We want our own full-size humanoid robot for university labs and for companies trying out robots in rooms built for people. They keep asking for an adult-sized machine that walks, turns, looks around and handles ordinary objects. Make it 1,750 mm tall, with 32 powered axes in the body and two five-finger hands. It has to walk through an 800 x 2,000 mm doorway and weigh no more than 75 kg, so that a small lab hoist can handle it. It works indoors on level floors at normal room temperature. We'll build about 40 a year.

Each hand carries 1.5 kg, and I want it to grip things 550 mm from the shoulder with the arm stretched out. It must be able to stand on one leg with both hands loaded, otherwise it can't walk with anything. It runs on 48 V from its own battery, for an hour of mixed use per charge. It needs to see both the room ahead and the table in front of it.

Two things from talking to labs. When somebody hits the stop button, the drives must lose power, but the robot mustn't fold up at the hips and knees, and the computer has to stay on so they can read what went wrong. And it will get taken apart a lot: a leg has to come off and go back on without a soldering iron. It should look finished, with smooth covers and no cables showing from the front. How you drive it, what you make it from and who makes the pieces is up to you.

---

**1. What one leg has to carry**

I budget 57 kg, but the pieces add up to about 65.5 kg, so I size for that plus 3 kg of payload: 68.5 kg, or 672 N. The worst cases are standing on one leg, stepping with a bent knee, and leaning forward with both loaded arms out. Masses of single limbs below are estimates.

**2. A metal skeleton inside, covers outside**

Load-bearing shells would save pieces. But printed PA12 is about 40 times softer than aluminium, and the shells must come off for service while the robot stands. So an aluminium skeleton carries the loads of body and limbs, and painted covers dress it. Only the hands, which are lightly loaded, are printed structure.

**3. One kind of actuator in seven sizes**

A 10 to 1 planetary gear at the knee would need a motor of about 10 N m for 89 N m out. A strain wave reducer of 51 to 1 needs 2.5 N m (2.5 x 51 x 0.7 efficiency = 89), from a motor 100 mm across. It is also hollow, so cables pass through the joints.

All 32 axes use this layout, in sizes 40 to 120 mm: frameless motor, reducer with crossed roller bearing, two magnet rings for position, and a driver board under the cap. Sizes 70 and up, 17 units, have a spring-applied brake.

**4. Keeping weight out of the lower leg**

Reducer, motor and brake of a size 120 actuator weigh 2.7 kg. At the knee, 420 mm below the hip, they add 2.7 x 0.42² = 0.48 kg m² to the swinging leg. At 135 mm below the hip they add 0.05. So the knee drive sits high in the thigh and works the shin through a rod on 45 mm cranks.

- At both ends of the 90 degree range the crank's arm is 45 x sin 45 = 31.8 mm, so the rod takes 253 / 0.0318 = 7.95 kN at peak.
- The 7075 rod is 11.6 mm thick and 24 mm deep in the middle, with a groove in its rear edge. Over its 285 mm, that section buckles sideways at π² x 71,700 x 2,636 / 285² = 23 kN. The ends are shallower and the front edge is scalloped, so the true figure is a little lower.
- The upper pin overhangs: 7.95 kN x 6.1 mm = 48.5 N m, or 495 MPa in 10 mm. It is therefore 42CrMo4 at 40 HRC, pressed through the crank.

The ankle drive sits in the calf. Directly coupled, its 21 N m could hold the weight only 31 mm ahead of the ankle (21 / 672). A 34 mm crank on a 76 mm lever makes that 47 N m and 70 mm.

**5. Hips and waist**

Each hip has yaw on top, roll behind and pitch across. The roll unit stands 83 mm behind the hip, which leaves the middle of the fork to the pitch unit. The fork has a second cheek on an idler bearing, as have shoulder roll, elbow, trunk pitch and ankle roll.

The waist stacks roll, yaw and pitch. The roll output lies 94 mm behind the waist, so that the trunk covers turn past it.

**6. Torque needed against torque available**

| Axis and case | Needs, N m | Rated / peak |
|---|---|---|
| Hip roll, one leg: 9.81 x (34.5 kg x 0.117 + 17 kg x 0.224) | 77 | 89 / 253 |
| Hip pitch, on one leg in the trunk's full lean (next row but one) | 72 | 89 / 253 |
| Knee, one leg, shin 10 degrees forward, weight over the ankle: 672 N x 0.065 m | 44 | 89 / 253 |
| Trunk pitch, 30 degree lean, both loaded arms out: 9.81 x (11 kg x 0.1 + 10 x 0.4 + 3 x 0.746) | 72 | 52 / 107 |
| Shoulder: 9.81 x (5 x 0.27 + 1.5 x 0.615) | 22 | 31 / 70 |
| Elbow: 9.81 x (2 x 0.2 + 1.5 x 0.365) | 9.3 | 10 / 36 |
| Wrist pitch: 1.7 for the payload, 0.4 for the hand | 2.1 | 2.4 / 4.8 |
| Neck pitch, head tilted 30 degrees: 9.81 x 1.4 kg x 0.1 x sin 30 | 0.7 | 2.4 / 4.8 |

Arm twist needs the elbow's 9.3 N m, of its own 10, when upper arm and forearm are both level and at right angles. The other yaw and twist axes set no limit here.

**7. Hands**

Six worm gear motors per hand drive four fingers, thumb bend and thumb swing. Fingertips follow through steel links. A worm holds its grip without current.

**8. Power, stop and cables**

- A 48 V, 15 Ah pack (720 Wh) sits behind the spine, with the computer and power board in front. Two fans cool them and two push the air out through the back.
- The stop button drops the drive relay and the brakes close. The knee's holds 3.5 x 51 = 178 N m. The computer's converter lies ahead of the relay and stays on.
- Drives without a brake short their windings, so their links sink slowly.
- Power and CAN run from unit to unit through the bores, under the covers or, at some joints, in the open. Each leg parts at one coupler on the pelvis.
- One depth camera looks through the visor and one through a slot in the chest.

**9. Making 40 a year**

At 40 to 80 of most pieces, tools for casting or moulding don't pay.

- Actuator housings, shields and caps: 6061, turned, milled and drilled. Heel caps are 7075.
- Brackets, forks and cheeks: 7075, milled, with cutter radii in inside corners. Thighs, shins and the leg rods are routed from plate.
- One thigh serves either leg, with threads in both edges. Shins, hip brackets, pelvis arms and hand brackets are handed.
- Battery cage and tray: 5052 sheet, cut by laser; the cage is folded.
- Covers, palms and fingers: PA12, sintered from powder. Large trunk and thigh covers are bonded from sections.
- Visor: tinted PC, formed. Soles and pads: rubber, cut by laser.
- Bought: reducers, motors, brakes, encoder rings, bearings, finger motors, battery, computer, cameras, inertial unit, fans, connectors, screws and the hoist's spreader bar.

**10. Assembly and service**

1. Build and test each actuator on the bench.
2. Bolt up the pelvis; stack waist, spine and shoulder block.
3. Fit battery, computer, power board and chest camera.
4. Build and cover the arms from the shoulder outward.
5. Build and wire each leg aside, lift it into the pelvis, and cover it.
6. Fit hands, neck and head; close the trunk last.

Power and CAN leads that pass a bore end in crimped contacts, which click into their housings afterwards. A leg comes off with its coupler and the twelve M2.5 screws of its yaw unit.

**11. Check against the brief**

- Height 1,750 mm: met, 1,548 to the head's joint + 202 to the crown. Doorway: it fits, about 580 mm wide with the arms hanging, or 720 if it sways 69 mm to each side. Walking through is to be tested.
- Mass 75 kg: met at an estimated 65.5 kg, to be weighed. It is 15% over my own budget.
- 32 axes and five-finger hands: met, with 3 axes in the waist, 3 in the neck, 14 in the arms and 12 in the legs.
- Grip at 550 mm: met, 250 + 250 + 115 = 615 mm to the middle of the palm.
- 1.5 kg a hand: to be tested, and so is the grip on real objects. On paper shoulder and wrist hold it. Elbow and arm twist have only 7% to spare, on estimated masses, so for them it isn't shown: the arm must be weighed, and if they need over 10 N m, they must get larger units. In the full lean the waist holds it only for short times.
- One-leg stand: to be tested. Hip roll has the torque. But the ankle rolls only 5 degrees, which brings the hips 795 x sin 5 = 69 mm over, of the 107 mm to the standing foot; pelvis and trunk must lean for the rest. The ankle roll drive, rated 7 N m, holds the weight only 10 mm off its axis, and 34 mm at its peak of 23. The size 70 unit asked for below, rated 21, makes that 31 mm; whether the lean brings the weight so near has to be worked out before release.
- One hour: to be tested. The pack allows a mean of 720 W.
- 48 V: met, 13 cells in series at 3.7 V. Stop: met at hips and knees by brake torque, 178 N m against at most 77, with the computer on. Holding a one-leg stand after the stop: missed. Ankle roll has no brake, so a robot stopped on one leg or off balance can still topple, and needs its hoist. The ankle roll must get the braked size 70 unit, which holds 0.6 x 51 = 31 N m against the 672 N x 0.04 m = 27 N m that tips the foot over its edge; that unit is 10 mm wider and 13 mm longer, so the ankle's fork, carrier, heel bearing, rod and shoe have to be worked out anew. For falls off balance the shoulder block has two lifting eyes, which stand 25 mm out of the covers. Lines straight up from them, 70 mm off the middle, would rub on the head, which reaches 82 mm to each side. So a 700 mm spreader bar with two 500 mm lines comes with the robot, which walks on them wherever it could fall on someone. On the hoist the controller keeps the arms below the shoulders and the head within 45 degrees of straight ahead, clear of the lines. With the whole 672 N across one eye its root sees 672 x 40 / 403 = 67 MPa, but the ring under it is thin, so each eye is to be tested with twice that load.
- Seeing room and table: to be tested for field of view. The chest slot lets its camera look down 30 degrees, so upright it sees a 750 mm table only from (1,352 - 750) / tan 30 = 1,043 mm on. Nearer, the trunk must lean or the head nod, and what they then see has to be worked out. Smooth covers and no cables in front: missed. Most run inside or behind the links, but no cover hides those under the waist yaw unit and on top of the hip yaw units. A printed pelvis cover must hide both places, come off before a leg does, as it lies over the leg's screws, and let the fans draw their air in at the waist; its clearance to the moving waist and thighs has to be worked out, and may cost some range.
- Leg off without soldering: met, by one coupler and twelve screws.
- Room temperature: not shown. The drives' heat under closed covers has to be worked out, then tested.

Weak spots that stay open:

- Trunk pitch exceeds its rating in the full lean, and so does waist roll when the trunk is turned to lean sideways. Neither passes its peak, and the controller limits the time, which has yet to be worked out from the motors' heat.
- On flat feet the ankle's 10 degrees allow only about 19 degrees of knee bend with the hip over the ankle. Steps are short, and walking and turning are to be tested; if they fall short, the ankle's fork and rod must allow more.
- At the knee drive's peak, the bearing beside the rod sees about twice the rod's force, about 16 kN. That is close to what so small a bearing can stand, and is to be tested. The controller caps the knee at 150 N m, over three times its need, which leaves 16 x 150 / 253 = 9.5 kN while it drives. A hard landing on the shut brake, with its 178 N m and the reducer's friction on top, can still exceed that, so the test must go to the full 16 kN. If the bearing fails, the thigh must take a larger one.
- With covers on, waist roll stops near 12 degrees, and the controller fences far corners of the combined ranges, where covers touch. With the head turned to a shoulder, it can nod only about 5 degrees before the chin meets a lifting eye.
- Half a turn of the waist twists the cores over about 100 mm, so they are a wearing part.

The model doesn't have the braked ankle roll unit or the pelvis cover yet, and until both are made, the lean on one leg is worked out, and the lifting eyes and knee bearings have held their test loads, I can't release the robot.

design.py (build123d, millimetres) builds the pieces and their assembly, and ends with product, the parts list, where each made piece names the folder of its shop programs. Its other words: bodies: what moves as one, the first standing still; joins: how the copies of a body hold; joints: a tree, each at 0 in the pose drawn; loops: pins that close a linkage; couples: gears, screws, belts and cables; cables: drawn only; order: each copy with the way it comes from, and how far; show: about six seconds of the product at work; yearly: how many are made in a year; spec: the ratings, loads, sizes and flows of such a product; drives: what moves each axis; tools: tool points with their payload; balances: it walks, flies, swims or balances. Part 1 of 6:

FILE: design.py
"""YH Robot: a full-size electric humanoid with 32 body axes and two five-finger hands."""
import math
from bisect import bisect
from contextlib import contextmanager
from functools import cache, partial
from itertools import accumulate
from typing import NamedTuple

from build123d import *


# ---------------------------------------------------------------- axes; the robot faces -y and its left side is +x
ANKLE_Z, SHIN, THIGH = 115, 375, 420
HIP_X, HIP_Z = 107, ANKLE_Z + SHIN + THIGH
WAIST_Z, TRUNK_Z = 1068, 1158
SHOULDER_X, SHOULDER_Z = 172, 1420
UPPER_ARM, FOREARM = 250, 250
NECK_Z, NECK = 1462, 86
ARM_SPREAD, ELBOW_BEND, WRIST_BEND = 8, 18, 8  # the standing pose
WRIST_BACK, NECK_TILT = 30, 30  # how far a hand bends toward its back, and the head to any side

# output faces of the actuators, from the centre of their joint
WAIST_REACH, WAIST_RISE = 52, 38
WAIST_ROLL_OUT = 94  # so far behind the waist that the trunk covers turn past it
SHOULDER_PITCH_OUT, SHOULDER_ROLL_OUT, ARM_TWIST_OUT, ELBOW_OUT, FOREARM_TWIST_OUT = 64, 35, 135, 26, 102
GIMBAL_MOTOR, GIMBAL_PITCH_OUT, GIMBAL_ROLL_OUT = 36, 30, 24
HIP_YAW_OUT, HIP_PITCH_OUT = 81, 26
HIP_ROLL_OUT, HIP_ROLL_X = 83, 10  # behind the hip, in the middle of its fork
KNEE_MOTOR, KNEE_OUT, ANKLE_MOTOR, ANKLE_PITCH_OUT, ANKLE_ROLL_OUT = 135, 7, 108, 25, 34
KNEE_CRANK, KNEE_CRANK_ANGLE = 45, 45
ANKLE_CRANK, ANKLE_LEVER, GIMBAL_CRANK = 34, 76, 16  # the ankle's 2.2 to 1 makes 47 N m of the drive's 21, and 98 at its peak
ANKLE_RANGE, ANKLE_CRANK_RANGE = (-10, 5), (-23.3, 11.1)

# ---------------------------------------------------------------- fits and screws
# No bearing is pressed: each slides home with SNUG (BOND in a routed seat), and a retaining compound that a puller can break holds it.
# Every screw in metal has medium thread locker, which is not drawn
SLIP, SNUG, BOND, LEAD, PILOT, END_PLAY, PRINT_PLAY = 0.04, 0.02, 0.05, 0.4, 1.5, 0.2, 0.3
FLAT, TUBE_PLAY, SEAL_SQUEEZE = 0.5, 0.5, (0.1, 0.3)  # depth of a shaft's flat; round an output tube; on a seal's rim and lip
RING_PLAY, END_RELIEF, SMALL_LEAD = 0.06, 0.2, 0.3  # off a housing, which slides in its ring; off its shield and cap, which only pass through; lead-in on a thin wall
PITCH = {2: 0.4, 2.5: 0.45, 3: 0.5, 4: 0.7, 5: 0.8, 6: 1, 8: 1.25}
CLEARANCE = {2: 2.2, 2.2: 2.6, 2.5: 2.9, 2.9: 3.4, 3: 3.4, 4: 4.5, 5: 5.5, 6: 6.6, 8: 9}
HEAD = {2: 3.8, 2.2: 4.2, 2.5: 4.5, 2.9: 5.5, 3: 5.5, 4: 7, 5: 8.5, 6: 10, 8: 13}
KEY = {2: 1.5, 2.5: 2, 3: 2.5, 4: 3, 5: 4, 6: 5, 8: 6}
LENGTHS = (4, 5, 6, 8, 10, 12, 14, 16, 20, 22, 25, 30, 35, 40)
TAPPING_LENGTHS = (6.5, 9.5, 13, 16, 19, 25)


# ---------------------------------------------------------------- actuators
class Drive(NamedTuple):
    """One size of joint actuator. Its origin is the middle of the output face, and its body lies toward -z."""
    d: int  # over the reducer
    case: int  # over the motor housing
    nose: float  # the output stands out of the reducer's fixed ring
    gear: float  # output face to housing
    spline: int  # strain wave size, in tenths of an inch
    out: int  # output flange, which is the link's pilot
    pcd: int
    m: float
    holes: tuple  # angles of the output threads
    bore: float
    tube: int
    bearing: tuple  # rotor and idler bearing: bore, outside, width
    web: float  # from the reducer to the inside of the housing's front wall
    motor: tuple  # stator outside, stator inside, rotor bore, stack, end winding
    leads: tuple  # the three motor leads: diameter, radius at which they stand, angle of the first on the board, and angle between them
    floor: float  # from the housing to the floor of the shield's pocket
    brake: float
    room: float  # from the brake, or that floor, to the board
    board: float
    cap: float
    side_m: float  # radial screws that hold it in a ring

    stack_top = property(lambda s: -(s.web + 0.5 + s.motor[4]))
    housing = property(lambda s: s.web + 1 + 2 * s.motor[4] + s.motor[3] + PILOT)
    ledge = property(lambda s: s.floor + s.brake + s.room)
    front_nest = property(lambda s: max(s.bearing[2] + BEARING_LIP + PILOT - s.web, 0))  # so far does a rotor bearing stand out of its wall, in under the end winding
    rear_nest = property(lambda s: max(s.bearing[2] + BEARING_LIP - PILOT - s.floor, 0))
    shield = property(lambda s: s.ledge + s.board + CAP_SPIGOT)
    length = property(lambda s: s.gear + s.housing + s.shield + s.cap)
    socket = property(lambda s: (s.motor[0] - SOCKET[s.case][0]) / 2 - 3)
    board_seat = property(lambda s: s.case - 2.4)
    cap_floor = property(lambda s: CAP_SPIGOT - BOARD_ROOM[bool(s.brake)])
    output_ring = property(lambda s: s.tube + (8 if s.d > 40 else 6))
    motor_ring = property(lambda s: (s.output_ring + 6, s.output_ring + 11))  # far enough out for each encoder chip to read its own ring only
    face = property(lambda s: 2 * s.m + 2.5)
    wave = property(lambda s: s.spline / 2 + 3)
    wave_width = property(lambda s: s.spline / 4 + 2)
    flat = property(lambda s: s.bearing[0] / 2 - FLAT - SNUG)
    brake_flat = property(lambda s: s.room + BRAKE_HUB[1] - RING_HUB)
    mouth = property(lambda s: s.length - s.cap - CAP_SPIGOT + SOCKET[s.case][2])  # of the socket


def spaced(count, first=0.0):
    return tuple(first + 360 * k / count for k in range(count))


ENCODER_ROOM, CAP_SPIGOT, CAP_RIM, COLLAR, CAP_BOSS = 4.3, 1, 1, 1.2, (46, 4)
BEARING_LIP, BEARING_BOSS, THIN_WEB, SHIELD_WALL, SCREW_BOSS, LEAD_PLAY, SENSOR_HOLE = 0.8, 2, 3, 2, 7.5, 0.6, (1.8, 25)  # the thermistor's hole lies so many degrees before the first lead
LEAD_BARE = 1.2  # a motor lead's insulation ends so far under the board
RING_GAP, RING_HUB, RING_T, SHAFT_STEP = 1.4, 3, 1, 1.2  # from the board to the magnet tracks and to the motor ring's hub; their thickness; off the shaft for that hub
TUBE_STEP, TUBE_BUSH_WALL, TUBE_BUSH_FLANGE, TUBE_BUSH_PRESS = 0.6, 1, 3, 0.03  # the output tube is so much thicker between its journals
BOARD_ROOM = (2.3, 2.9)  # without and with a brake
BRAKE, BRAKE_SEAT = {70: (52, 2), 80: (58, 2), 120: (80, 3)}, 0.5  # outside and screws; depth of its pilot
BRAKE_PLATES, BRAKE_GAP, BRAKE_HUB = (1.5, 1.5, 3), 0.1, (2, 7)  # armature, disc and end plate; the air gap that its maker sets; the hub's ends, from the end plate's back
HEAT_PAD = (8, 3, 168, 288)  # width, thickness, and the angles between which it covers the bridges
DRIVE = {s.d: s for s in (
    Drive(40, 40, 6, 17, 8, 27, 21, 2, spaced(6, 30), 4.5, 6, (10, 15, 4), 6.5, (30, 19, 13, 6, 2), (1, 12.7, 262, 90), 2.7, 0, 4.3, 1, 3.5, 2.5),
    Drive(52, 52, 4, 19, 11, 38, 30, 2.5, spaced(6, 30), 6, 8, (12, 18, 4), 6.5, (40, 26, 17, 8, 2.5), (1.2, 17.7, 264, 69), 1.3, 0, 6.7, 1, 3.5, 2.5),
    Drive(60, 60, 4, 20, 14, 48, 41, 3, spaced(16), 13, 15, (20, 27, 4), 7, (50, 35, 26, 8, 2.5), (1.4, 22.7, 265, 53), 1.3, 0, 6.7, 1, 3.5, 3),
    Drive(70, 70, 6, 23, 17, 56, 48, 3, spaced(16), 18, 20, (25, 32, 4), 6.5, (60, 43, 33, 10, 2.5), (1.6, 27.4, 266, 43), 0.5, 12, 2.5, 1.6, 4.4, 3),
    Drive(80, 80, 4, 25, 20, 66, 56, 4, spaced(16), 18, 20, (25, 32, 4), 8.5, (70, 51, 40, 10, 3), (1.8, 32.4, 267, 36), 0.5, 12, 2.5, 1.6, 4.4, 4),
    Drive(90, 80, 12, 31, 20, 66, 56, 4, spaced(8, 22.5), 18, 20, (25, 32, 4), 8.5, (70, 51, 40, 10, 3), (1.8, 32.4, 267, 36), 0.5, 12, 2.5, 1.6, 4.4, 4),
    Drive(120, 112, 14, 33, 32, 96, 84, 5, spaced(12, 15), 38, 40, (45, 55, 6), 6, (100, 76, 62, 15, 3.5), (2.7, 46.6, 266, 39), 1.5, 15, 2.5, 1.6, 4.9, 0))}
NOTCHES, NOTCH_PCD, NOTCH_W, NOTCH_SEAT, NOTCH_BAND = 16, 112, 7.6, 12, 24  # screw notches round the largest housing
WEB_POCKET, HOUSING_SLOTS = {80: 55, 120: 98}, (7, 11.5, 109.6, 22)  # they take weight out: outside of the pocket in a front wall; width, length, circle and depth of the slots between the notches
SHAFT_HOLES, SHIELD_HOLES = (5.5, 54, spaced(20)), (12, 74, spaced(15)[1:5] + spaced(15)[6:10] + spaced(15)[11:])  # and so do these, in size 120: diameter, circle and angles
FACE_MOUNT = {40: (35, 2, spaced(4, 45)), 120: (109, 5, spaced(8, 22.5))}  # circle, thread and angles in the fixed ring's face
BACK_MOUNT = (85.5, 2.5, spaced(24, 7.5), 9)  # circle, thread, angles and depth in the back of the size 90 reducer
BACK_SCREWS = (7.5, 22.5, 37.5, 52.5, 82.5, 142.5)  # those in use, to each side: they crowd where the link leaves the ring
SHAFT_SEAL = {10: (14, 3), 12: (16, 3), 20: (26, 4), 25: (32, 4), 45: (52, 4)}  # outside and width of the G series seal, by bore
# depth, width and height of the one socket, by housing: JST EH with four and with six poles, XT30(2+2), and MR60 beside two small poles. It stands 1.5 to 4.6 out of the cap
SOCKET = dict.fromkeys((40, 52), (3.8, 12.5, 6)) | {60: (3.8, 17.5, 6)} | dict.fromkeys((70, 80), (5.6, 14, 10)) | {112: (8.2, 27, 10.5)}
SOCKET_POLES = {12.5: (0.9, -3.75, -1.25), 17.5: (0.9, -3.75, -1.25, -6.25, 1.25), 14: (1.8, 4.3, -0.7), 27: (4.2, 9.8, 2.8, -4.2)}  # by its width: the holes of its power pins, and their places
SOCKET_PLAY, SOCKET_WALL, PLUG_NOSE = 0.5, 0.6, 4
PLUG = {12.5: 6.5, 17.5: 6.5, 14: 5.6, 27: 8.2}  # by the same width: how far the plug stands over the socket's mouth
RING = {40: 45, 52: 57, 60: 66, 70: 76, 80: 88, 90: 92}  # outside of the ring that holds a unit
DISC = {40: 32, 52: 46, 60: 54, 70: 62, 80: 72, 90: 78, 120: 102}  # outside of the disc on its output

# ---------------------------------------------------------------- skeleton
PELVIS_W, PELVIS_Y, PELVIS_Z, PELVIS_TAB, PELVIS_TONGUE = 96, (WAIST_ROLL_OUT + 25, WAIST_ROLL_OUT + 61), (-67, -28), 14, (12, 6)
CARRIER_W, CARRIER_NECK, CARRIER_T, CARRIER_SLOT = 26, 73, 8, (23, 10)
YOKE_W, YOKE_Z, YOKE_T, WAIST_CHEEK = 56, (47, 60), 8, 46
SPINE_W, SPINE_T, SPINE_TOP, SPINE_FLANGE, SPINE_HOLE, SPINE_HOLE_Z = 80, 12, 200, 8, 22, 137
BLOCK_W, BLOCK_D, BLOCK_FOOT, BLOCK_FOOT_D, BLOCK_FLOOR, BLOCK_WINDOW = 66, 60, 14.5, 84, 4, (-26, 26, -46, -20)
SHOULDER_HUB, SHOULDER_FORK_W, SHOULDER_GROOVE, ARM_PLATE = 45, 32, 6, 6
BLOCK_HOLES, BRACKET_HOLES = ((-20, 2), (20, 2)), ((-56, -10), (-56, 0), (-56, 10))  # spare threads in their front faces
LIFT_X, LIFT_EYE, LIFT_BAND = (64, 75), (20, 10, 80), 80  # the shoulder block's lifting eyes: their two faces; width, hole and height over the shoulder; outside of the band that carries each
ARM_RING_W, ARM_STEM_W, ARM_CUP = 24, 44, 70
ARM_TUBE, ARM_TUBE_BORE, ARM_TUBE_END, ARM_SPIGOT, ELBOW_RING_W = 42, 33, 207, 14, 20
ELBOW_ARM_W, ELBOW_CUP, ELBOW_FLOOR, ELBOW_LUG = 24, 37, 9, 58
GIMBAL_X, GIMBAL_BASE, GIMBAL_STEP, GIMBAL_RELIEF, GIMBAL_END = (18, 33), 7.5, 28, 24, 26
GIMBAL_BEARING, GIMBAL_SQUARE, GIMBAL_RING_W, GIMBAL_PIN_X = (20, 36, 8), (8, 1.7), 15, 37.5
GIMBAL_EYE, GIMBAL_EAR, GIMBAL_SCREWS = 40, 5.6, (41, (62, 118, 242, 298))  # round the pitch bearing, and round the screws of its retainer; their circle and angles
RETAINER = (32, 1.5, 50)  # bore, thickness, and half the opening in which the lever swings
MAST_T, MAST_TOP, SHELF, SHELF_Z, CHEST_SHELF_Z = 5, 132, (80, 43, 7), 74, -51.5
HAND_FLANGE, HAND_FLANGE_Z, HAND_OFFSET, HAND_NECK = 46, (-38, -30), 5, 20
HAND_RELIEF = (10, 2, 5.5)  # from that x on the flange is so thin, after a fillet, and passes the pitch bearing as the hand bends back
HIP_PLATE, HIP_PLATE_W, HIP_RIB, HIP_RIB_LINE = 12, 64, 9, (32, 66, 55.5)  # a rib starts at y, and is at y down to z
HIP_RING, HIP_RING_T, HIP_RING_W, HIP_FLARE = 128, 12, 24, 30  # the cup for the roll actuator: outside, floor, depth in all, and the radius that joins it to the plate
HIP_GROOVE, HIP_WINDOW = (15, 3), (42, 72)  # the cables' way over that cup: width and floor; and the ends of the window that leads up to it
FORK_X, FORK_BASE, FORK_H, FORK_DISC, FORK_CHEEK, FORK_BOSS = (-53, -41), 15, 60, 72, 10, (3.2, 2)  # height and chamfer of the round bosses
HUB_T, HUB_NECK, HUB_SPIGOT, HUB_BORE = 10, 62, 40, 35
THIGH_X, THIGH_RING, THIGH_PLATE, THIGH_BOSS, THIGH_W, THIGH_STEP = (9, 44), 122, 12, 132, 66, (35, -160)
THIGH_BRIDGE, THIGH_BRIDGE_W, THIGH_POCKET, THIGH_LUG = (-81, -63), 90, (-28.5, 28.5, -392, -205), (22, -372, -347, 4)
KNEE_BEARING, KNEE_LUG, KNEE_LUG_X, KNEE_ROD_X, KNEE_EYE, KNEE_CHEEK, KNEE_WASHER = (17, 40, 13.25), 34, (-17, 8), -10, 24, 52, (36, 6)
KNEE_DOWEL = (10, 40, 15)  # the rod's lower pin, and how deep it is pressed into the shin
CRANK_PIN_FLANGE, CRANK_PIN_PRESS, CRANK_PIN_WASHER = (14, 1.5), 0.025, (5.3, 15, 1)  # the upper pin's flange and interference in the crank, and the washer on its end
KNEE_ROD_FRONT, KNEE_ROD_DEPTH, KNEE_ROD_TAPER = 4.5, (15, 24), (30, 80, 60)  # front edge ahead of the pins; depth at the eyes and in the middle; the taper's ends, from an eye, and its radii
KNEE_ROD_GROOVE = (7, 17, 20)  # in its rear edge: width, depth, and the centre of each end from its eye
KNEE_ROD_SCALLOP = (30, 1.5, 28, 6)  # in its front edge: diameter, depth, pitch and count
KNEE_CHEEK_T, KNEE_HUB, KNEE_SHOULDER, KNEE_SEAL, KNEE_CRANK_POCKET = 18, 26, 24, 0.5, (45, 72, 4)
SHIN_W, SHIN_D, SHIN_RING, SHIN_WINDOWS = 40, 30, 80, ((-195, -155), (-267, -211), (-316, -283))
SHIN_NECK_HOLES, SHIN_BAR_HOLES, TOE_HOLES, PELVIS_HOLE = ((-10, 1), (-20, -55)), ((-7, 7), (-275,)), (-38, 0, 38), -45
ANKLE_FORK, ANKLE_EYE, ANKLE_ARCH, ANKLE_BEARING = (34, 42), 60, 50, (40, 50, 6)
FORK_FLUTE = ((19, 10), (29, -1), 7, 2)  # in the front of each shoulder of the ankle's fork: its ends, from the crown of the arch; width and depth
ANKLE_CARRIER, ANKLE_ROD_X, ANKLE_LEVER_T, ANKLE_DOWEL = (67, 28, 46), (32, 48), 8.5, (5, 20, 31)  # dowels: size, length and circle
ANKLE_ROD_EYES, ANKLE_JOGGLE, ANKLE_ROD_HOLES = (18, 24), (62, 10, 3.5, 8), (3.5, 89, 18, 6)  # joggle: place, thickness and radii; holes: size, first, pitch and count
FOOT_W, FOOT_Y, SOLE_T, FOOT_T, POST_W, POST_D, POST_TOP, FOOT_DISC = 84, (-155, 80), 6, 14, 44, 18, -45, 62
HEEL_BEARING, HEEL_HUB, HEEL_GAP, HEEL_EYE, HEEL_POST_T, POST_FOOT = (20, 37, 9), 34, 10, 45, 11, 18
FOOT_TOP = SOLE_T + FOOT_T - ANKLE_Z
FOOT_FLOOR, FOOT_RIM, FOOT_POCKETS = 2.5, 4, ((-110, -45, 54), (-21, 24, 76), (47, 80, 58))  # ends and width of each
BLOCK_POCKET, SPINE_POCKET, PELVIS_POCKET = (52, -28, 28, 7.5), (36, 84, 182, 7.5), (54, -63, -46, 5.5)
FORK_POCKET, SHOULDER_POCKET, YOKE_POCKET, FOREARM_POCKET = (46, 72, 4), (25, 38, 4), (40, -20, 20, 7.5), (16, -82, -60, 5.5)  # the round ones: inside, outside and floor
THIGH_WINDOWS, KNEE_HOLES = (30, (-268, -222), (-332, -282)), (7, 53, (0, 30, 60, 90))
BRIDGE_HOLES = (9, 12, 7, 42)  # they hollow the thigh's bridge: size, pitch, count and depth
PELVIS_ARM_POCKET, BRACKET_POCKET, CHEEK_POCKET = ((74, 56, 5.5), (87, 61, 5.5), (72, 106, 5.5), (59, 101, 5.5)), (25, 46, 4), (26, 46, 3)
STEM_POCKET, SHELF_WINDOW = ((21, -66, -41, 5.5), 16), (15, 35, -22, -5, 5.5)
SHIN_FLUTE, SHIN_NECK_POCKET = ((18, -304, -152, 7.5), 5), ((16, -66, -17, 7.5), 21)  # outline and depth
PINS = {"gimbal": (4, 3, 3, 4, 7, 2.5), "ankle": (8, 10, 6, 6, 13, 5.5)}  # shoulder screws: shoulder, length, thread, length, head, height
PIN_SUNK = {"ankle": 2}  # an overhung shoulder stands so deep in a bored seat, which takes its bending off the thread
BUSHES = {"gimbal": (4, 6, 3), "ankle": (8, 10, 8), "knee": (10, 14, 12)}
BUSH_PRESS = {"gimbal": 0.025, "ankle": 0.03, "knee": 0.04}  # twice the tolerance of the reamed eye
BUSH_PLAY = {"gimbal": SNUG, "ankle": SNUG, "knee": 0.05}  # in the bore, before pressing; the knee's is D8, to run on an m6 dowel
LINED = {"waist roll": CARRIER_T, "trunk pitch": YOKE_T, "neck yaw": GIMBAL_BASE, "shoulder pitch": SHOULDER_PITCH_OUT - SHOULDER_HUB - SHOULDER_GROOVE, "arm twist": ARM_PLATE + ARM_SPIGOT,
         "forearm twist": GIMBAL_BASE, "hip yaw": HIP_PLATE, "hip roll": FORK_BASE, "knee": KNEE_OUT - KNEE_ROD_X}  # how far the output tube runs on through the link, where a cable passes

# ---------------------------------------------------------------- hands
KNUCKLE_X, KNUCKLES = 22, {"index": (-30, -147), "middle": (-10, -149), "ring": (10, -147), "little": (30, -143)}
DIGITS = {"finger": (47, 48, 8, 14), "thumb": (38, 30, 28, 7)}  # phalanx, tip, and how far each is bent as it stands
THUMB_AXIS, THUMB_KNUCKLE, THUMB_LEAN = (16, -23, -65), (-27, -23, -102), 25
MICRO, MICRO_NOSE, MICRO_SHAFT, MICRO_HUB, MICRO_PEG = (12, 10, 42), 15, 3, 6, (3, 2, 20)  # finger gear motor; a locating peg, its length and its place
FINGER_W, FINGER_T, FINGER_TONGUE, FINGER_LINK_W, FINGER_LINK_T, FINGER_CHANNEL = 17, 15, 3.7, 5.4, 1, 8
LINKAGE = {"finger": ((4.4, -35), (5, 207)), "thumb": ((2.5, -35), (5, 175))}  # radius and angle of the link's pins about the knuckle and about the middle joint; both stand square to the link in mid travel
FINGER_PINS = {"joint": (3, 16), "tip": (2.5, 10), "base": (2.5, 6)}
KNUCKLE_LUG = (4.6, 9, 8, 22)  # carries the link's fixed pin: thickness, depth, eye and length
CUFF_TENON = (11, (-10, 16), -56.5, 3)  # from the back into the palm: its face, its sides, its end and the fillet there
PIN_SPRING = 0.04  # a coiled spring pin, 0.15 over its hole when free, is drawn solid and this much over
THUMB_WEB, THUMB_PIVOT = (11.6, -88), (7, 6.5)  # thickness and lower end of the thumb's web; size and length of the pivot under it
FINGER_PAD, PALM_PAD, PALM_RIBS, PALM_HOLE = (-4.5, 3, 10, 11), (4.5, 6, 66, -132, -100), (5, 5.4, 1.5), (17, -112)  # pads: seat, thickness, width and ends; ribs: count, pitch and gap
CUFF_Z, HAND_BOARD, HAND_BOARD_AT = -50, (38, 24, 1), (22, 10, -86)

# ---------------------------------------------------------------- electrics
SHEET_T, BEND_R, BATTERY, BATTERY_GAP, CAGE_DEPTH, BAY_Z = 2, 2, (184, 78, 116), 5, 56, 130  # the pack holds 8 by 5 cells of size 21700 at a pitch of 22
BATTERY_RAIL, BATTERY_HUMP, CAGE_PLAY = (8, 34, 54), (100, 14, 96), 0.25  # its threads are in a rail on each end, and its protection board in a hump on its back
BATTERY_Z = BAY_Z + 2
CAGE_W = BATTERY[0] + 2 * (BATTERY_RAIL[0] + CAGE_PLAY)
TRAY, STANDOFF_H, STANDOFF_HOLE, COMPUTER, POWER_BOARD, BAY_X, BAY_HOLES = (190, 107), 8, 4.2, (88, 104, 36), (88, 104, 1.6), 47, (78, 94)
CAGE_WINDOW, TRAY_WINDOW = (42, 88, 56, 8), (38, 78, 70, 8)  # they let the air through: from x, to x, height and corner
CAMERA, CAMERA_PITCH, IMU, FAN, FAN_PITCH = (90, 25, 25), 45, (40, 18, 10), (50, 10), 40
LINER, LINER_PRESS, LINERS = (16, 30, 22, 1.2), 0.06, ("waist roll", "waist yaw", "trunk pitch", "hip yaw")  # bore, length, flange and its thickness; the joints that have them
COUPLER = (20, 9, 36)
CORE, WAIST_CORE, PAIR, PACK_CORE, ARM_LEAD, SHIN_LEAD, LIMB_LEAD, THIN_LEAD = 4, 2.5, 2, 5.5, 4.5, 4, 3.5, 2.5  # cable diameters
CABLE_BEND = 3.05
FEEDER = ((CORE, 2.05, 0), (CORE, -2.05, 0), (PAIR, 0, 2.3))  # two power cores, and the CAN pair in the groove between them: diameter, and place across and over the run
LEG_STRANDS, LEG_RUN = ((CORE, -1.25, 2.4), (CORE, 1.6, -0.6), (PAIR, 1.8, 2.45)), (3.3, 2)  # one leg's share of the bundle in the waist's bores, and how far off their axes it runs
WAIST_STRANDS = ((WAIST_CORE, 1.3, 0.8), (WAIST_CORE, -1.3, 0.8), (PAIR, 0, -1.2))
TWIN = ((1, 0.5, 0), (1, -0.5, 0))  # the two cores of a fan or of the power button
OUTLETS = {"battery": (17, 44), "left arm": (-4, 42), "right arm": (-16, 42), "neck": (-27, 42), "computer": (-37, 0), "stop": (37, 30), "fan": (37, -30), "exhaust": (37, -18),
           "waist": (-23, -43), "left leg": (0, -43), "right leg": (23, -43)}  # sockets on the power board
STOP_AT, POWER_AT, CHARGE_AT = (0, 101, 218), (-50, 89, 252), (50, 89, 252)
BAY_FAN_Y, EXHAUST_AT, SHROUD_WALL, GRILLE = -66, (67, 83, 216), 2, (4.5, 6.5, 7)  # the grille's slots: width, pitch and count
TIE_MOUNTS = {"Tie mount": (12, 10, 8), "Large tie mount": (14, 14, 11.6)}  # width, length and height
LARGE_CLIP_RISE = TIE_MOUNTS["Large tie mount"][2] / 2


# ---------------------------------------------------------------- skin
class Skin(NamedTuple):
    """Rows of (height, x from, x to, front, back, fullness, y of the seam), in the frame of the link that wears it."""
    rows: tuple
    wall: float
    start: tuple = None
    end: tuple = None
    along: str = "z"


HEAD_SKIN = Skin(((-36, -42, 42, -78, 55, 2.3, 0), (-20, -51, 51, -85, 60, 2.3, 0), (-4, -59, 59, -89, 66, 2.3, 0), (21, -69, 69, -93, 76, 2.3, 0), (47, -76, 76, -95, 85, 2.3, 0),
                  (73, -80, 80, -96, 92, 2.3, 0), (98, -80, 80, -96, 95, 2.3, 0), (202, -80, 80, -95, 95, 2.3, 0)), 3, end=(80, "dome"))
TRUNK_SKIN = Skin(((-70, -72, 72, -62, 66, (2.8, 2.8), 0), (-26, -88, 88, -74, 82, (3, 2.8), 0), (25, -105, 105, -85, 100, (3.4, 3), 0), (77, -121, 121, -94, 113, (3.8, 3.3), 0),
                   (128, -133, 133, -100, 114, (3.6, 3.2), 0), (160, -135, 135, -102, 113, (3.5, 3.2), 0), (230, -135, 135, -99, 104, (3.2, 3), 0), (280, -135, 135, -84, 89, (3, 3), 0),
                   (304, -134, 134, -66, 75, (3, 3), 0), (314, -127, 127, -55, 67, (2.8, 2.8), 0), (322, -101, 101, -44, 59, (2.5, 2.5), 0), (329, -66, 66, -30, 48, (2.2, 2.2), 0)), 2.4, end=(0, "lid"))
SHOULDER_SKIN = Skin(((-131, -34, 34, -34, 34, 2, 0), (-112, -36, 39, -38, 38, 2.1, 0), (-74, -36, 43, -45, 45, 2.5, 0), (-46, -36, 43, -50, 50, 3, 0), (-10, -42, 42, -51, 51, 3.2, 0),
                      (42, -42, 42, -50, 50, 3.2, 0)), 2, end=(42, "barrel"))
ARM_SKIN = Skin(((-213, -27, 27, -26, 26, 2.2, 0), (-186, -31, 32, -31, 31, 2.2, 0), (-150, -33, 36, -34, 34, 2.1, 0), (-133, -33, 34, -33, 33, 2, 0)), 2.4)
ELBOW_SKIN = Skin(((-98, -32, 32, -32, 32, 2, 0), (-64, -39, 38, -35, 35, 2.5, 0), (-42, -42, 39, -38, 38, 2.8, 0), (0, -43, 39, -39, 39, 3.4, 0), (30, -41, 37, -37, 37, 3.4, 0)), 2)
FOREARM_SKIN = Skin(((-219, -25, 28, -24, 24, 2.6, 0), (-175, -28, 30, -28, 28, 2.6, 0), (-135, -30, 31, -31, 31, 2.6, 0), (-101, -31, 31, -31, 31, 2.3, 0)), 2, start=(8, "flat"))
GUARD_SKIN = Skin(((-282, 21, 47, -28, 28, 4.5, 0), (-250, 20, 49, -28, 28, 4.5, 0), (-200, 14, 50, -28, 28, 4.5, 0), (-140, 10, 49, -27, 29, 4.5, 0), (-116, 9, 45, -27, 28, 4.5, 0),
                   (-99, 8, 38, -27, 27, 4.5, 0)), 2, start=(9, "flat"))
THIGH_SKIN = Skin(((-359, -34, 60, -64, 46, (2.8, 3.2), 0), (-305, -38, 65, -67, 54, (2.6, 3), 0), (-251, -42, 75, -72, 64, (2.6, 2.8), 0), (-202, -46, 86, -77, 73, (2.6, 2.6), 0),
                   (-128, -53, 96, -81, 80, (2.6, 2.6), 0), (-108, -57, 98, -82, 81, (2.6, 2.6), 0), (-56, -56, 98, -82, 80, (2.7, 2.7), 0), (-25, -54, 91, -79, 77, (2.8, 2.8), 0),
                   (-5, -52, 82, -76, 74, (3, 3.2), 0)), 2.2)
KNEE_SKIN = Skin(((-45, -28, 42, -58, 0, 3, -36), (-30, -39, 53, -67, 0, 3.4, -36), (-6, -41, 55, -73, 0, 3.4, -36), (8, -33, 46, -73, 0, 3.4, -36),
                  (22, -29, 42, -71, 0, 3.4, -36), (47, -26, 38, -65, 0, 3.4, -36)), 2.4)
SHIN_SKIN = Skin(((-300, -28, 34, -27, 30, (2.8, 2.8), 0), (-274, -35, 40, -33, 40, (2.8, 2.6), 0), (-233, -38, 47, -38, 54, (3, 2.8), 0), (-181, -46, 52, -45, 68, (3.2, 3.6), 0),
                  (-108, -51, 53, -50, 70, (3.2, 3.6), 0), (-72, -47, 49, -47, 57, (2.8, 3), 0), (-42, -36, 39, -36, 40, (2.5, 2.5), 0)), 2)
FOOT_SKIN = Skin(((FOOT_Y[0], -42, 42, -26, 26, 2.8, 0), (-100, -42, 42, -30, 31, 2.8, 0), (-75, -42, 42, -30, 47, 2.8, 0), (-45, -42, 42, -30, 65, 3.1, 0), (0, -42, 42, -30, 68, 3.2, 0),
                  (FOOT_Y[1], -42, 42, -30, 64, 3, 0)), 2, (42, "dome"), (42, "dome"), "y")
HAND_SKIN = Skin(((-133, -42, 42, 3, 32, (6, 4), KNUCKLE_X), (-110, -42, 42, -2, 32, (6, 3.5), KNUCKLE_X), (-75, -37, 37, -6, 32, (4, 3), KNUCKLE_X), (CUFF_Z, -24, 24, -12, 30, (3, 2.6), KNUCKLE_X)), 2, along="hand")
THIGH_BULGE = ((0, 60), (67, 60), (67, 105, 6), (34, 115, 50), (0, 115))  # over the knee actuator: radius, x
SHIN_BULGE = ((0, 20), (41, 20), (41, 48, 4), (15, 62, 20), (0, 62))  # over the ankle actuator
THIGH_PLUG_BULGE = (20, ((0, 60), (45, 60), (45, 109, 6), (34, 114.8, 20), (0, 114.8)))  # over their plugs, so far behind the axis
SHIN_PLUG_BULGE = (24, ((0, 20), (33, 20), (33, 50, 4), (14, 61.5, 12), (0, 61.5)))
EAR, EAR_Z = ((0, 60), (27, 60), (27, 73, 5), (11, 82.3, 22), (0, 82.3)), 72  # as wide as the printer allows
COLLAR_LINE = ((54, -19), (54, 30, 60), (50, 52, 60), (50, 70))  # radius and height over the neck's output

# front-view outlines of panels, windows and edges: x, z and a corner radius
VISOR = ((0, 178, 170), (-65, 163, 12), (-70, 100, 300), (-59, 14, 45), (-22, -3, 40), (22, -3, 40), (59, 14, 45), (70, 100, 300), (65, 163, 12))
JAW = ((-110, -40), (110, 32), (110, -60), (-110, -60))  # side view
BELLY = ((-66, -90), (66, -90), (67, 138, 20), (0, 143, 300), (-67, 138, 20))
BELLY_FACET = ((-77, -90), (77, -90), (81, 164, 18), (0, 173, 300), (-81, 164, 18))
NECK_FACET = ((-66, 335), (-44, 304, 40), (0, 298, 120), (44, 304, 40), (66, 335))
TEMPLE_SEAM = ((-90, 110), (90, 110), (90, 111), (-90, 111))
WAIST_ARCH = ((-51, -90), (51, -90), (51, -42, 16), (0, -34, 120), (-51, -42, 16))
BACK_ARCH = ((-62, -90), (62, -90), (62, -28, 30), (-62, -28, 30))
CHEST_SLOT, CHEST_SLOT_Y, CHEST_SCOOP_Z, CHEST_SILL, ARM_HOLE = (-49, 49, 188, 201), -88, 234, 30, 94  # the sill falls at the angle that the camera looks down
SHOULDER_PANEL = ((-50, -140), (4, -140), (4, -71, 5), (-18, -69, 20), (-50, -76))
ARM_PANEL = ((-50, -125), (-50, -185), (3, -173, 5), (4, -125))
GUARD_PANEL = ((36, -124, 3), (36, -270, 4), (46, -270, 4), (47, -200, 200), (44, -124, 3))
ELBOW_NOTCH = ((-31, 40), (-31, -50, 24), (29, -50, 24), (29, 40))
THIGH_PANEL = ((-70, -124), (-28, -110, 60), (33, -109, 20), (31, -195, 300), (22, -288, 16), (-70, -316))
THIGH_TOP = ((-70, -84), (-46, -64, 20), (-12, -53, 50), (48, -6, 28), (72, -7, 25), (120, -55), (120, 20), (-70, 20))
KNEE_ARCH = ((-20, -370), (-13, -328, 14), (15, -324, 60), (44, -328, 14), (53, -370))
KNEE_SHIELD = ((-50, -36), (6, -47, 120), (62, -36), (62, 38), (6, 49, 120), (-50, 38))
SHIN_PANEL = ((-60, -256), (11, -256, 9), (16, -170, 300), (13, -78), (-1, -78), (1, -150, 300), (0, -194, 14), (-30, -202, 20), (-60, -190))
ROD_SLOT = ((30, -150), (30, -310), (60, -310), (60, -248), (42, -248), (42, -150))
SHIN_NOTCH = ((-34, -30), (-37, -66, 12), (0, -79, 50), (37, -66, 12), (33, -30))
SHOULDER_FACET = ((-50, -140), (12, -140), (12, -62, 9), (-18, -62, 20), (-50, -70))
ARM_FACET = ((-50, -125), (-50, -192), (10, -179, 9), (12, -125))
THIGH_FACET = ((-70, -117), (-28, -103, 60), (44, -102, 28), (42, -195, 300), (32, -295, 24), (-70, -324))
SHIN_FACET = ((-60, -262), (20, -262, 15), (26, -170, 300), (23, -70), (-7, -70), (-5, -150, 300), (-6, -189, 9), (-30, -195, 14), (-60, -183))
FOREARM_GROOVE, FOREARM_SLOT, FACET_DEPTH = ((4, -95), (4, -208, 3), (13, -208, 3), (13, -95)), (-17, 3, -15, -9, 2.9), 0.7
BELLY_WALL = 3.2  # where the belly panel and its facet are sunk into it
TRUNK_WEB, TRUNK_GUSSET = 3, 25  # thickness of the webs on the trunk's bosses, and the angle at which they spread
CHEST_SEAM, BACK_SEAM, THIGH_SEAM = 165, 0.5, -169  # covers larger than the printer are bonded from sections
PANEL_SUNK, PANEL_GAP, PANEL_FLOOR, PANEL_BOND = 0.15, 0.3, 0.42, 0.08  # the floor of a recess is that share of the wall


# ================================================================ frames and features
X, Y, Z = Vector(1, 0, 0), Vector(0, 1, 0), Vector(0, 0, 1)
FRONT, BACK = -1, 1
CUT, KEEP = Mode.SUBTRACT, Mode.INTERSECT


def frame(origin, z, x=None):
    return Plane(origin=origin, x_dir=x if x is not None else (X if abs(z.X) < 0.5 else Y), z_dir=z).location


def flipped(place, about="y"):
    """The like place on the robot's other side, for a piece that is symmetric (or is mirrored) along its own axis `about`."""
    x, z = (Vector(-v.X, v.Y, v.Z) for v in (place.x_axis.direction, place.z_axis.direction))
    return frame((-place.position.X, place.position.Y, place.position.Z), -z if about == "z" else z, -x if about == "x" else x)


def polar(radius, angle):
    return radius * math.cos(math.radians(angle)), radius * math.sin(math.radians(angle))


def circle_of(pcd, angles, z=0.0):
    return [Rot(0, 0, a) * Pos(pcd / 2, 0, z) for a in angles]


def disc(d, at=(0, 0)):
    with BuildSketch() as sketch:
        with Locations(at):
            Circle(d / 2)
    return sketch.sketch


def flatted(d):
    with BuildSketch() as shaft:
        Circle(d / 2)
        with Locations((d - FLAT, 0)):
            Rectangle(d, d, mode=CUT)
    return shaft.sketch


def outline(*corners):
    """A polygon; a corner's third number is its radius."""
    with BuildSketch() as sketch:
        area = sum(a[0] * b[1] - a[1] * b[0] for a, b in zip(corners, corners[1:] + corners[:1]))
        Polygon(*[c[:2] for c in corners[::1 if area > 0 else -1]], align=None)
        for x, y, radius in (c for c in corners if len(c) > 2 and c[2]):
            fillet(sketch.vertices().sort_by_distance((x, y, 0))[0], radius)
    return sketch.sketch


def panel(u0, u1, v0, v1, radius=0.0):
    return outline((u0, v0, radius), (u1, v0, radius), (u1, v1, radius), (u0, v1, radius))


def strip(width, v0, v1, radius=0.0):
    return panel(-width / 2, width / 2, v0, v1, radius)


def square(side, radius=0.0):
    return strip(side, -side / 2, side / 2, radius)


def lever(a, d_a, b, d_b):
    """Two eyes and the tangents between them."""
    way = math.degrees(math.atan2(b[1] - a[1], b[0] - a[0]))
    spread = math.degrees(math.acos((d_a - d_b) / 2 / math.dist(a, b)))
    on = lambda centre, d, angle: Vector(centre) + Vector(polar(d / 2, way + angle))
    with BuildSketch() as sketch:
        with BuildLine():
            ThreePointArc(on(a, d_a, spread), on(a, d_a, 180), on(a, d_a, -spread))
            Line(on(a, d_a, -spread), on(b, d_b, -spread))
            ThreePointArc(on(b, d_b, -spread), on(b, d_b, 0), on(b, d_b, spread))
            Line(on(b, d_b, spread), on(a, d_a, spread))
        make_face()
    return sketch.sketch


def corners_of(face, inside):
    """A face's inside or its outside corners."""
    filled = lambda v: sum(face.is_inside(Vector(v) + Vector(polar(0.05, a))) for a in spaced(24, 4))
    return [v for v in face.vertices() if (filled(v) > 12 if inside else filled(v) < 12)]


def blended(*shapes, radius=8.0):
    """The shapes as one, with the radius of a cutter in every inside corner."""
    with BuildSketch() as sketch:
        for shape in shapes:
            add(shape)
        inside = corners_of(sketch.face(), inside=True)
        if inside:
            fillet(inside, radius)
    return sketch.sketch


def shrunk(shape, by):
    with BuildSketch() as sketch:
        add(shape)
        offset(amount=-by, kind=Kind.INTERSECTION)
    return sketch.sketch


def prism(axis, shape, start, end, mode=Mode.ADD):
    """Extrudes a side view (y, z) along x, a front view (x, z) along y, or a plan (x, y) along z."""
    plane, way = {"x": (Plane.YZ, X), "y": (Plane.XZ, Y), "z": (Plane.XY, Z)}[axis]
    return extrude(Pos(way * min(start, end)) * (plane * shape), abs(end - start), dir=way, mode=mode)


def turn(*profile, mode=Mode.ADD):
    """Revolves a profile of (diameter, z) about z."""
    return revolve(Plane.XZ * outline(*[(p[0] / 2, *p[1:]) for p in profile]), Axis.Z, mode=mode)


def rounds(places, *profile, mode=CUT):
    """The same turned feature, a hole unless said otherwise, at each place."""
    with BuildPart() as tool:
        turn(*profile)
    with Locations(*places):
        add(tool.part, mode=mode)


def holes(places, d, z0, z1, mode=CUT):
    rounds(places, (0, z0), (d, z0), (d, z1), (0, z1), mode=mode)


def trough(place, pocket, top):
    """A ring-shaped pocket: inside, outside and floor."""
    inside, outside, floor = pocket
    rounds([place], (inside, floor), (outside, floor), (outside, top), (inside, top))


def seat(place, d, mouth, floor):
    """A bore with a lead-in at its mouth."""
    rounds([place], (0, mouth), (d + 2 * LEAD, mouth), (d, mouth + math.copysign(LEAD, floor - mouth)), (d, floor), (0, floor))


class Bolts(NamedTuple):
    """A group of screws. Each place lies on the face that the thread starts in, with z toward the head."""
    places: list
    m: float
    grip: float  # to the seat of the head, or to the top of a countersunk one
    kind: str = "cap"
    sink: float = 0  # counterbore over that
    bite: float = 1.5  # least thread in use, in diameters

    @property
    def length(self):
        return next(n for n in (TAPPING_LENGTHS if self.kind == "tapping" else LENGTHS) if n >= self.grip + self.bite * self.m - 0.01)

    def moved(self, by):
        return self._replace(places=[by * p for p in self.places])


def clear(bolts):
    """Clearance holes, with their counterbores or countersinks."""
    d, grip, top = CLEARANCE[bolts.m], bolts.grip, bolts.grip + bolts.sink
    if bolts.kind == "flat":
        head = 2.24 * bolts.m
        rounds(bolts.places, (0, -0.5), (d, -0.5), (d, grip - (head - d) / 2), (head + 2 * bolts.sink, top), (0, top))
    elif bolts.sink:
        rounds(bolts.places, (0, -0.5), (d, -0.5), (d, grip), (HEAD[bolts.m] + 0.6, grip), (HEAD[bolts.m] + 0.6, top), (0, top))
    else:
        holes(bolts.places, d, -0.5, top)


def tapped(bolts, through=0.0):
    """Threads, blind with the tap drill running on under them unless a depth right through is given; pilot holes for tapping screws."""
    m, used = bolts.m, bolts.length - bolts.grip
    if bolts.kind == "tapping":
        holes(bolts.places, round(0.78 * m, 1), 0, -used - 1)
    elif through:
        holes(bolts.places, m, 0.2, -through)
    else:
        core, thread = m - PITCH[m], used + 1.5 * PITCH[m]
        drilled = thread + 1.6 * PITCH[m]
        rounds(bolts.places, (0, 0.2), (m, 0.2), (m, -thread), (core, -thread), (core, -drilled), (0, -drilled - 0.3 * core))


def output_bolts(size, place, plate, angles=None, sunk=True):
    """The screws that hold a link, whose plate is so thick, on an actuator's output."""
    s = DRIVE[size]
    grip = max(n for n in LENGTHS if n <= plate + 0.7 * s.m) - 1.7 * s.m if sunk else plate
    return Bolts(circle_of(s.pcd, angles or s.holes[::2 if len(s.holes) == 16 else 1]), s.m, round(grip, 1), sink=plate - round(grip, 1), bite=1.6).moved(place)

def dowel(s):
    """Radius, diameter and height of the dowel in an output."""
    return round((s.tube + s.pcd - HEAD[s.m]) / 4), math.floor(s.m), 2


def output_seat(size, place, plate, angles=None, lined=False, sunk=True):
    """Pilot recess, bore, dowel hole and screw holes for an actuator's output; the output tube runs through a lined bore."""
    s = DRIVE[size]
    radius, d, high = dowel(s)
    seat(place, s.out, -PILOT, 0)
    holes([place], s.tube + TUBE_PLAY if lined else max(s.bore, 7), 0, plate)
    holes([place * Pos(radius, 0, 0)], d + 0.1, 0, high + 0.5)
    clear(output_bolts(size, place, plate, angles, sunk))


def side_places(s, angles):
    return [Rot(0, 0, a) * frame((s.case / 2, 0, -s.gear - s.side_m - 1.5), X) for a in angles]


def back_places(angles=BACK_MOUNT[2]):
    return [p * Rot(180, 0, 0) for p in circle_of(BACK_MOUNT[0], angles, -DRIVE[90].gear)]


class Ring(NamedTuple):
    """Where a link holds an actuator's housing: in a ring, by radial countersunk screws. At the hip yaw, screws through the ring's length draw the reducer itself against it."""
    size: int
    place: Location
    angles: tuple = ()
    outside: float = 0
    through: float = 0

    @property
    def bolts(self):
        s = DRIVE[self.size]
        if not self.angles:
            return Bolts(back_places(both(*BACK_SCREWS)), BACK_MOUNT[1], self.through, bite=2).moved(self.place)
        wall = ((self.outside or RING[self.size]) - s.case) / 2
        return Bolts(side_places(s, self.angles), s.side_m, wall - 0.2, "flat", 0.2, 1.3).moved(self.place)


class Guard(NamedTuple):
    """A metal cup over the cables behind an actuator; z points from its rim to its floor."""
    d: float
    room: float
    wall: float
    pcd: float
    angles: tuple
    notches: tuple  # angles at which cables pass its wall
    notch: tuple  # their width, and how far they reach from the rim

    bolts = property(lambda g: Bolts(circle_of(g.pcd, g.angles), 2.5, 3, sink=g.room + g.wall - 3, bite=1.2 if g.d > 100 else 2))


def both(*angles):
    return tuple(way * a for a in angles for way in (1, -1))


def ring_seat(ring, depth):
    s = DRIVE[ring.size]
    seat(ring.place, s.case, -s.gear, -s.gear - depth)
    clear(ring.bolts)


def face_bolts(size, place, plate):
    pcd, m, angles = FACE_MOUNT[size]
    places = circle_of(pcd, angles, -DRIVE[size].nose)
    return (Bolts(places, m, plate - 0.1, "flat", 0.1) if plate < 3 * m - 1 and m < 3 else Bolts(places, m, plate - m - 0.5, sink=m + 0.5)).moved(place)


def stub(size, cap):
    """The idler bearing that this kind of cap carries, and how far behind the cap it starts."""
    return {"Cap": ((0, 0, 0), 0), "Trunnion cap": (DRIVE[size].bearing, 1), "Heel cap": (HEEL_BEARING, HEEL_GAP)}[cap]


def idler(size, place, cap):
    """The inner face of the cheek behind an actuator, with z pointing away from it."""
    return place * Pos(0, 0, -DRIVE[size].length - stub(size, cap)[1]) * Rot(180, 0, 0)


def idler_seat(size, place, thickness, cap="Trunnion cap"):
    (_, outside, width), _ = stub(size, cap)
    seat(idler(size, place, cap), outside + SNUG, 0, width)
    holes([idler(size, place, cap)], outside - 2, 0, thickness)


def mirrored(make):
    with BuildPart() as piece:
        add(make())
        mirror(about=Plane.YZ, mode=Mode.REPLACE)
    return piece.part


# ---------------------------------------------------------------- lofted bodies
def section(x, y0, y1, z0, z1, n, mid, side):
    """One half of a superellipse across X, y0 to y1 wide at height mid and z0 to z1 high."""
    y, half, edges = (y0 + y1) / 2, (y1 - y0) / 2, []
    for high, power in zip((z1 - mid, z0 - mid), n):
        turns = [k * math.pi / 400 for k in range(401)]
        rise = [abs(math.sin(t)) ** (2 / power) if 0 < k < 400 else 0 for k, t in enumerate(turns)]
        fine = [(y + half * math.copysign(abs(math.cos(t)) ** (2 / power), math.cos(t)), mid + high * r) for t, r in zip(turns, rise)]
        run = [0, *accumulate(map(math.dist, fine, fine[1:]))]
        spots = [(bisect(run, s := run[-1] * k / 12) - 1, s) for k in range(1, 12)]
        between = [[a + (b - a) * (s - run[i]) / (run[i + 1] - run[i]) for a, b in zip(fine[i], fine[i + 1])] for i, s in spots]
        ways = [Vector(0, 0, way * math.copysign(run[-1] / 12, high)) for way in (1, -1)]
        edges.append(Edge.make_spline([Vector(x, *p) for p in (fine[0], *between, fine[-1])], ways, parameters=list(range(13)), scale=False))
    return Wire([edges[side < 0], Edge.make_line((x, y0, mid), (x, y1, mid))])


def rounded(row, depth, how):
    """Rows that close an end over depth: a dome, a barrel, or flat with an edge of that radius."""
    x, y0, y1, z0, z1, n, mid = row
    y, out = (y0 + y1) / 2, []
    for f in (0.12, 0.2, 0.3, 0.4, 0.5, 0.6, 0.7, 0.8, 0.87, 0.93, 0.97, 0.99, 1):
        fy, fz = {"dome": (f, f), "barrel": (f, 1 - (1 - f) ** 2 * 0.3), "flat": (1, 1)}[how]
        edge = abs(depth) * (1 - f) * (how == "flat")
        out.append((x + depth * (1 - math.sqrt(1 - f * f)), y + (y0 - y) * fy + edge, y + (y1 - y) * fy - edge, mid + (z0 - mid) * fz + edge, mid + (z1 - mid) * fz - edge, n, mid))
    return out


def even(rows, count=26):
    """Rows at even steps, on curves that pass through the given ones and never overshoot them."""
    flat = [(*r[:5], *(r[5] if isinstance(r[5], tuple) else (r[5], r[5])), r[6]) for r in rows]
    steps = [math.hypot(b[0] - a[0], max(abs(v - u) for u, v in zip(a[1:5], b[1:5]))) for a, b in zip(flat, flat[1:])]
    rates = [[(v - u) / h for u, v in zip(a, b)] for a, b, h in zip(flat, flat[1:], steps)]
    slopes = [rates[0], *([2 * p * q / (p + q) if p * q > 0 else 0 for p, q in zip(a, b)] for a, b in zip(rates, rates[1:])), rates[-1]]
    out = []
    for i in range(count):
        s, k = i * sum(steps) / (count - 1), 0
        while k < len(steps) - 1 and s > steps[k]:
            s, k = s - steps[k], k + 1
        t, h = s / steps[k], steps[k]
        r = [(1 + 2 * t) * (1 - t) ** 2 * a + t * (1 - t) ** 2 * h * p + t * t * (3 - 2 * t) * b + t * t * (t - 1) * h * q for a, b, p, q in zip(flat[k], flat[k + 1], slopes[k], slopes[k + 1])]
        out.append((*r[:5], (r[5], r[6]), r[7]))
    return out


def laid(skin, under):
    rows = list(skin.rows)
    if under:
        near = [(rows[max(k - 1, 0)], rows[min(k + 1, len(rows) - 1)]) for k in range(len(rows))]
        rows = [(r[0], *(r[i] + under * math.hypot(1, (b[i] - a[i]) / (b[0] - a[0])) * (1 if i % 2 else -1) for i in range(1, 5)), *r[5:]) for r, (a, b) in zip(rows, near)]
    for way, how in ((1, skin.start), (-1, skin.end)):
        first, rest = (rows[0], rows[1:]) if way > 0 else (rows[-1], rows[-2::-1])
        first = (first[0] + way * (under if how else -bool(under)), *first[1:])
        rows = ((rounded(first, way * max(how[0] - under, 1), how[1]) if how and how[0] else [first]) + rest)[::way]
    return even(rows)


@cache
def form(skin, side, under=0.0):
    """The half before or behind the seam of the solid within a skin, or within the surface that lies so far under it."""
    at = {"z": Plane((0, 0, 0), Z, Y), "y": Plane((0, 0, FOOT_TOP), Y, Z), "hand": Plane((0, 0, 0), Z, X)}[skin.along]
    return Solid.make_loft([at * section(*r[:6], r[6] - side * bool(under), side) for r in laid(skin, under)])


# ================================================================ where the actuators and screws sit, each in its link's frame
def grid(xs, ys, zs, way):
    return [frame((x, y, z), way) for x in xs for y in ys for z in zs]


def posts(spots, y, m=3):
    """Screws that go from outside down a cover's bosses into the skeleton's face at y."""
    return Bolts([frame((x, y, z), Y if y > 0 else -Y) for x, z in spots], m, m + 0.5 if m == 3 else 2, sink=120)


def ties(spots, side=BACK, m=2.9):
    """Tapping screws that draw two half covers together, put in from that side."""
    return Bolts([frame((x, 0, z), Y * side) for x, z in spots], m, round(m), "tapping", 120, 2)


def pair(x, z):
    return [(x, z), (-x, z)]


KNEE_PIN_AT = polar(KNEE_CRANK, 180 - KNEE_CRANK_ANGLE)
KNEE_ARM = Vector(0, *KNEE_PIN_AT).normalized()
BLOCK_BASE = TRUNK_Z + SPINE_TOP - SHOULDER_Z
BLOCK_TOP = NECK_Z - DRIVE[52].gear - SHOULDER_Z
WRIST = FOREARM - FOREARM_TWIST_OUT
ANKLE_ROD = Vector(0, ANKLE_LEVER - ANKLE_CRANK, ANKLE_MOTOR - SHIN)

WAIST_ROLL = Ring(80, frame((0, WAIST_ROLL_OUT, 0), -Y, Z), both(22.5, 67.5), PELVIS_W)
CARRIED = Ring(80, frame((0, 0, WAIST_RISE), Z, Y), both(67.5, 157.5))
HIP_YAW = Ring(90, frame((HIP_X, 0, HIP_Z + HIP_YAW_OUT - WAIST_Z), -Z, Y), through=WAIST_Z + PELVIS_Z[1] - HIP_Z - HIP_YAW_OUT - DRIVE[90].gear)
NECK_YAW = Ring(52, frame((0, 0, NECK_Z - SHOULDER_Z), Z, -Y) * Rot(0, 0, -22.5), (22.5, 202.5), BLOCK_D)
SHOULDER_PITCH = Ring(70, frame((SHOULDER_X - SHOULDER_PITCH_OUT, 0, 0), X, -Z), both(67.5, 112.5, 157.5))
SHOULDER_ROLL = Ring(70, frame((0, -SHOULDER_ROLL_OUT, 0), -Y, -Z), both(67.5, 157.5))
ARM_TWIST = Ring(60, frame((0, 0, -ARM_TWIST_OUT), -Z, Y), both(22.5, 157.5))
ELBOW = Ring(60, frame((ELBOW_OUT, 0, -UPPER_ARM), X, Z), both(67.5, 157.5))
FOREARM_TWIST = Ring(52, frame((0, 0, -FOREARM_TWIST_OUT), -Z, -X), both(67.5, 112.5))
GIMBAL_ROLL = Ring(40, frame((0, -GIMBAL_ROLL_OUT, 0), -Y, X), both(67.5, 157.5))
ANKLE_PITCH = Ring(70, frame((ANKLE_PITCH_OUT, 0, -ANKLE_MOTOR), X, Y), both(22.5, 157.5), SHIN_RING)
ANKLE_ROLL = Ring(60, frame((0, -ANKLE_ROLL_OUT, 0), -Y, Z), both(22.5, 157.5))
GIMBAL_PITCH = frame((GIMBAL_PITCH_OUT, 0, -GIMBAL_MOTOR), X, Y)
HIP_ROLL = frame((HIP_ROLL_X, HIP_ROLL_OUT, 0), -Y, -Z)
HIP_PITCH = frame((-HIP_PITCH_OUT, 0, 0), -X, -Z)
KNEE_DRIVE = frame((KNEE_OUT, 0, -KNEE_MOTOR), -X, Y)

WAIST_GUARD = Guard(PELVIS_W, 38, 2.5, 88, both(45, 157.5), both(110), (18, 34))
HIP_GUARD = Guard(DRIVE[120].case - END_RELIEF, 17, 2, 102, both(67.5, 157.5), (180,), (14, 14))
WAIST_GUARD_AT = frame((0, PELVIS_Y[1], 0), Y, Z)

# the same outputs, seen from the links that they turn
CARRIER_ON = frame((0, WAIST_REACH, 0), -Y, Z)
TRUNK_ON = frame((WAIST_RISE, 0, 0), X, Z)
SHOULDER_ON = frame((-SHOULDER_PITCH_OUT, 0, 0), X, -Y)
ARM_ON = frame((0, -SHOULDER_ROLL_OUT, 0), -Y, X)
FOREARM_ON = frame((ELBOW_OUT, 0, 0), X, Z)
GIMBAL_ON = frame((0, 0, 0), -Z, X)
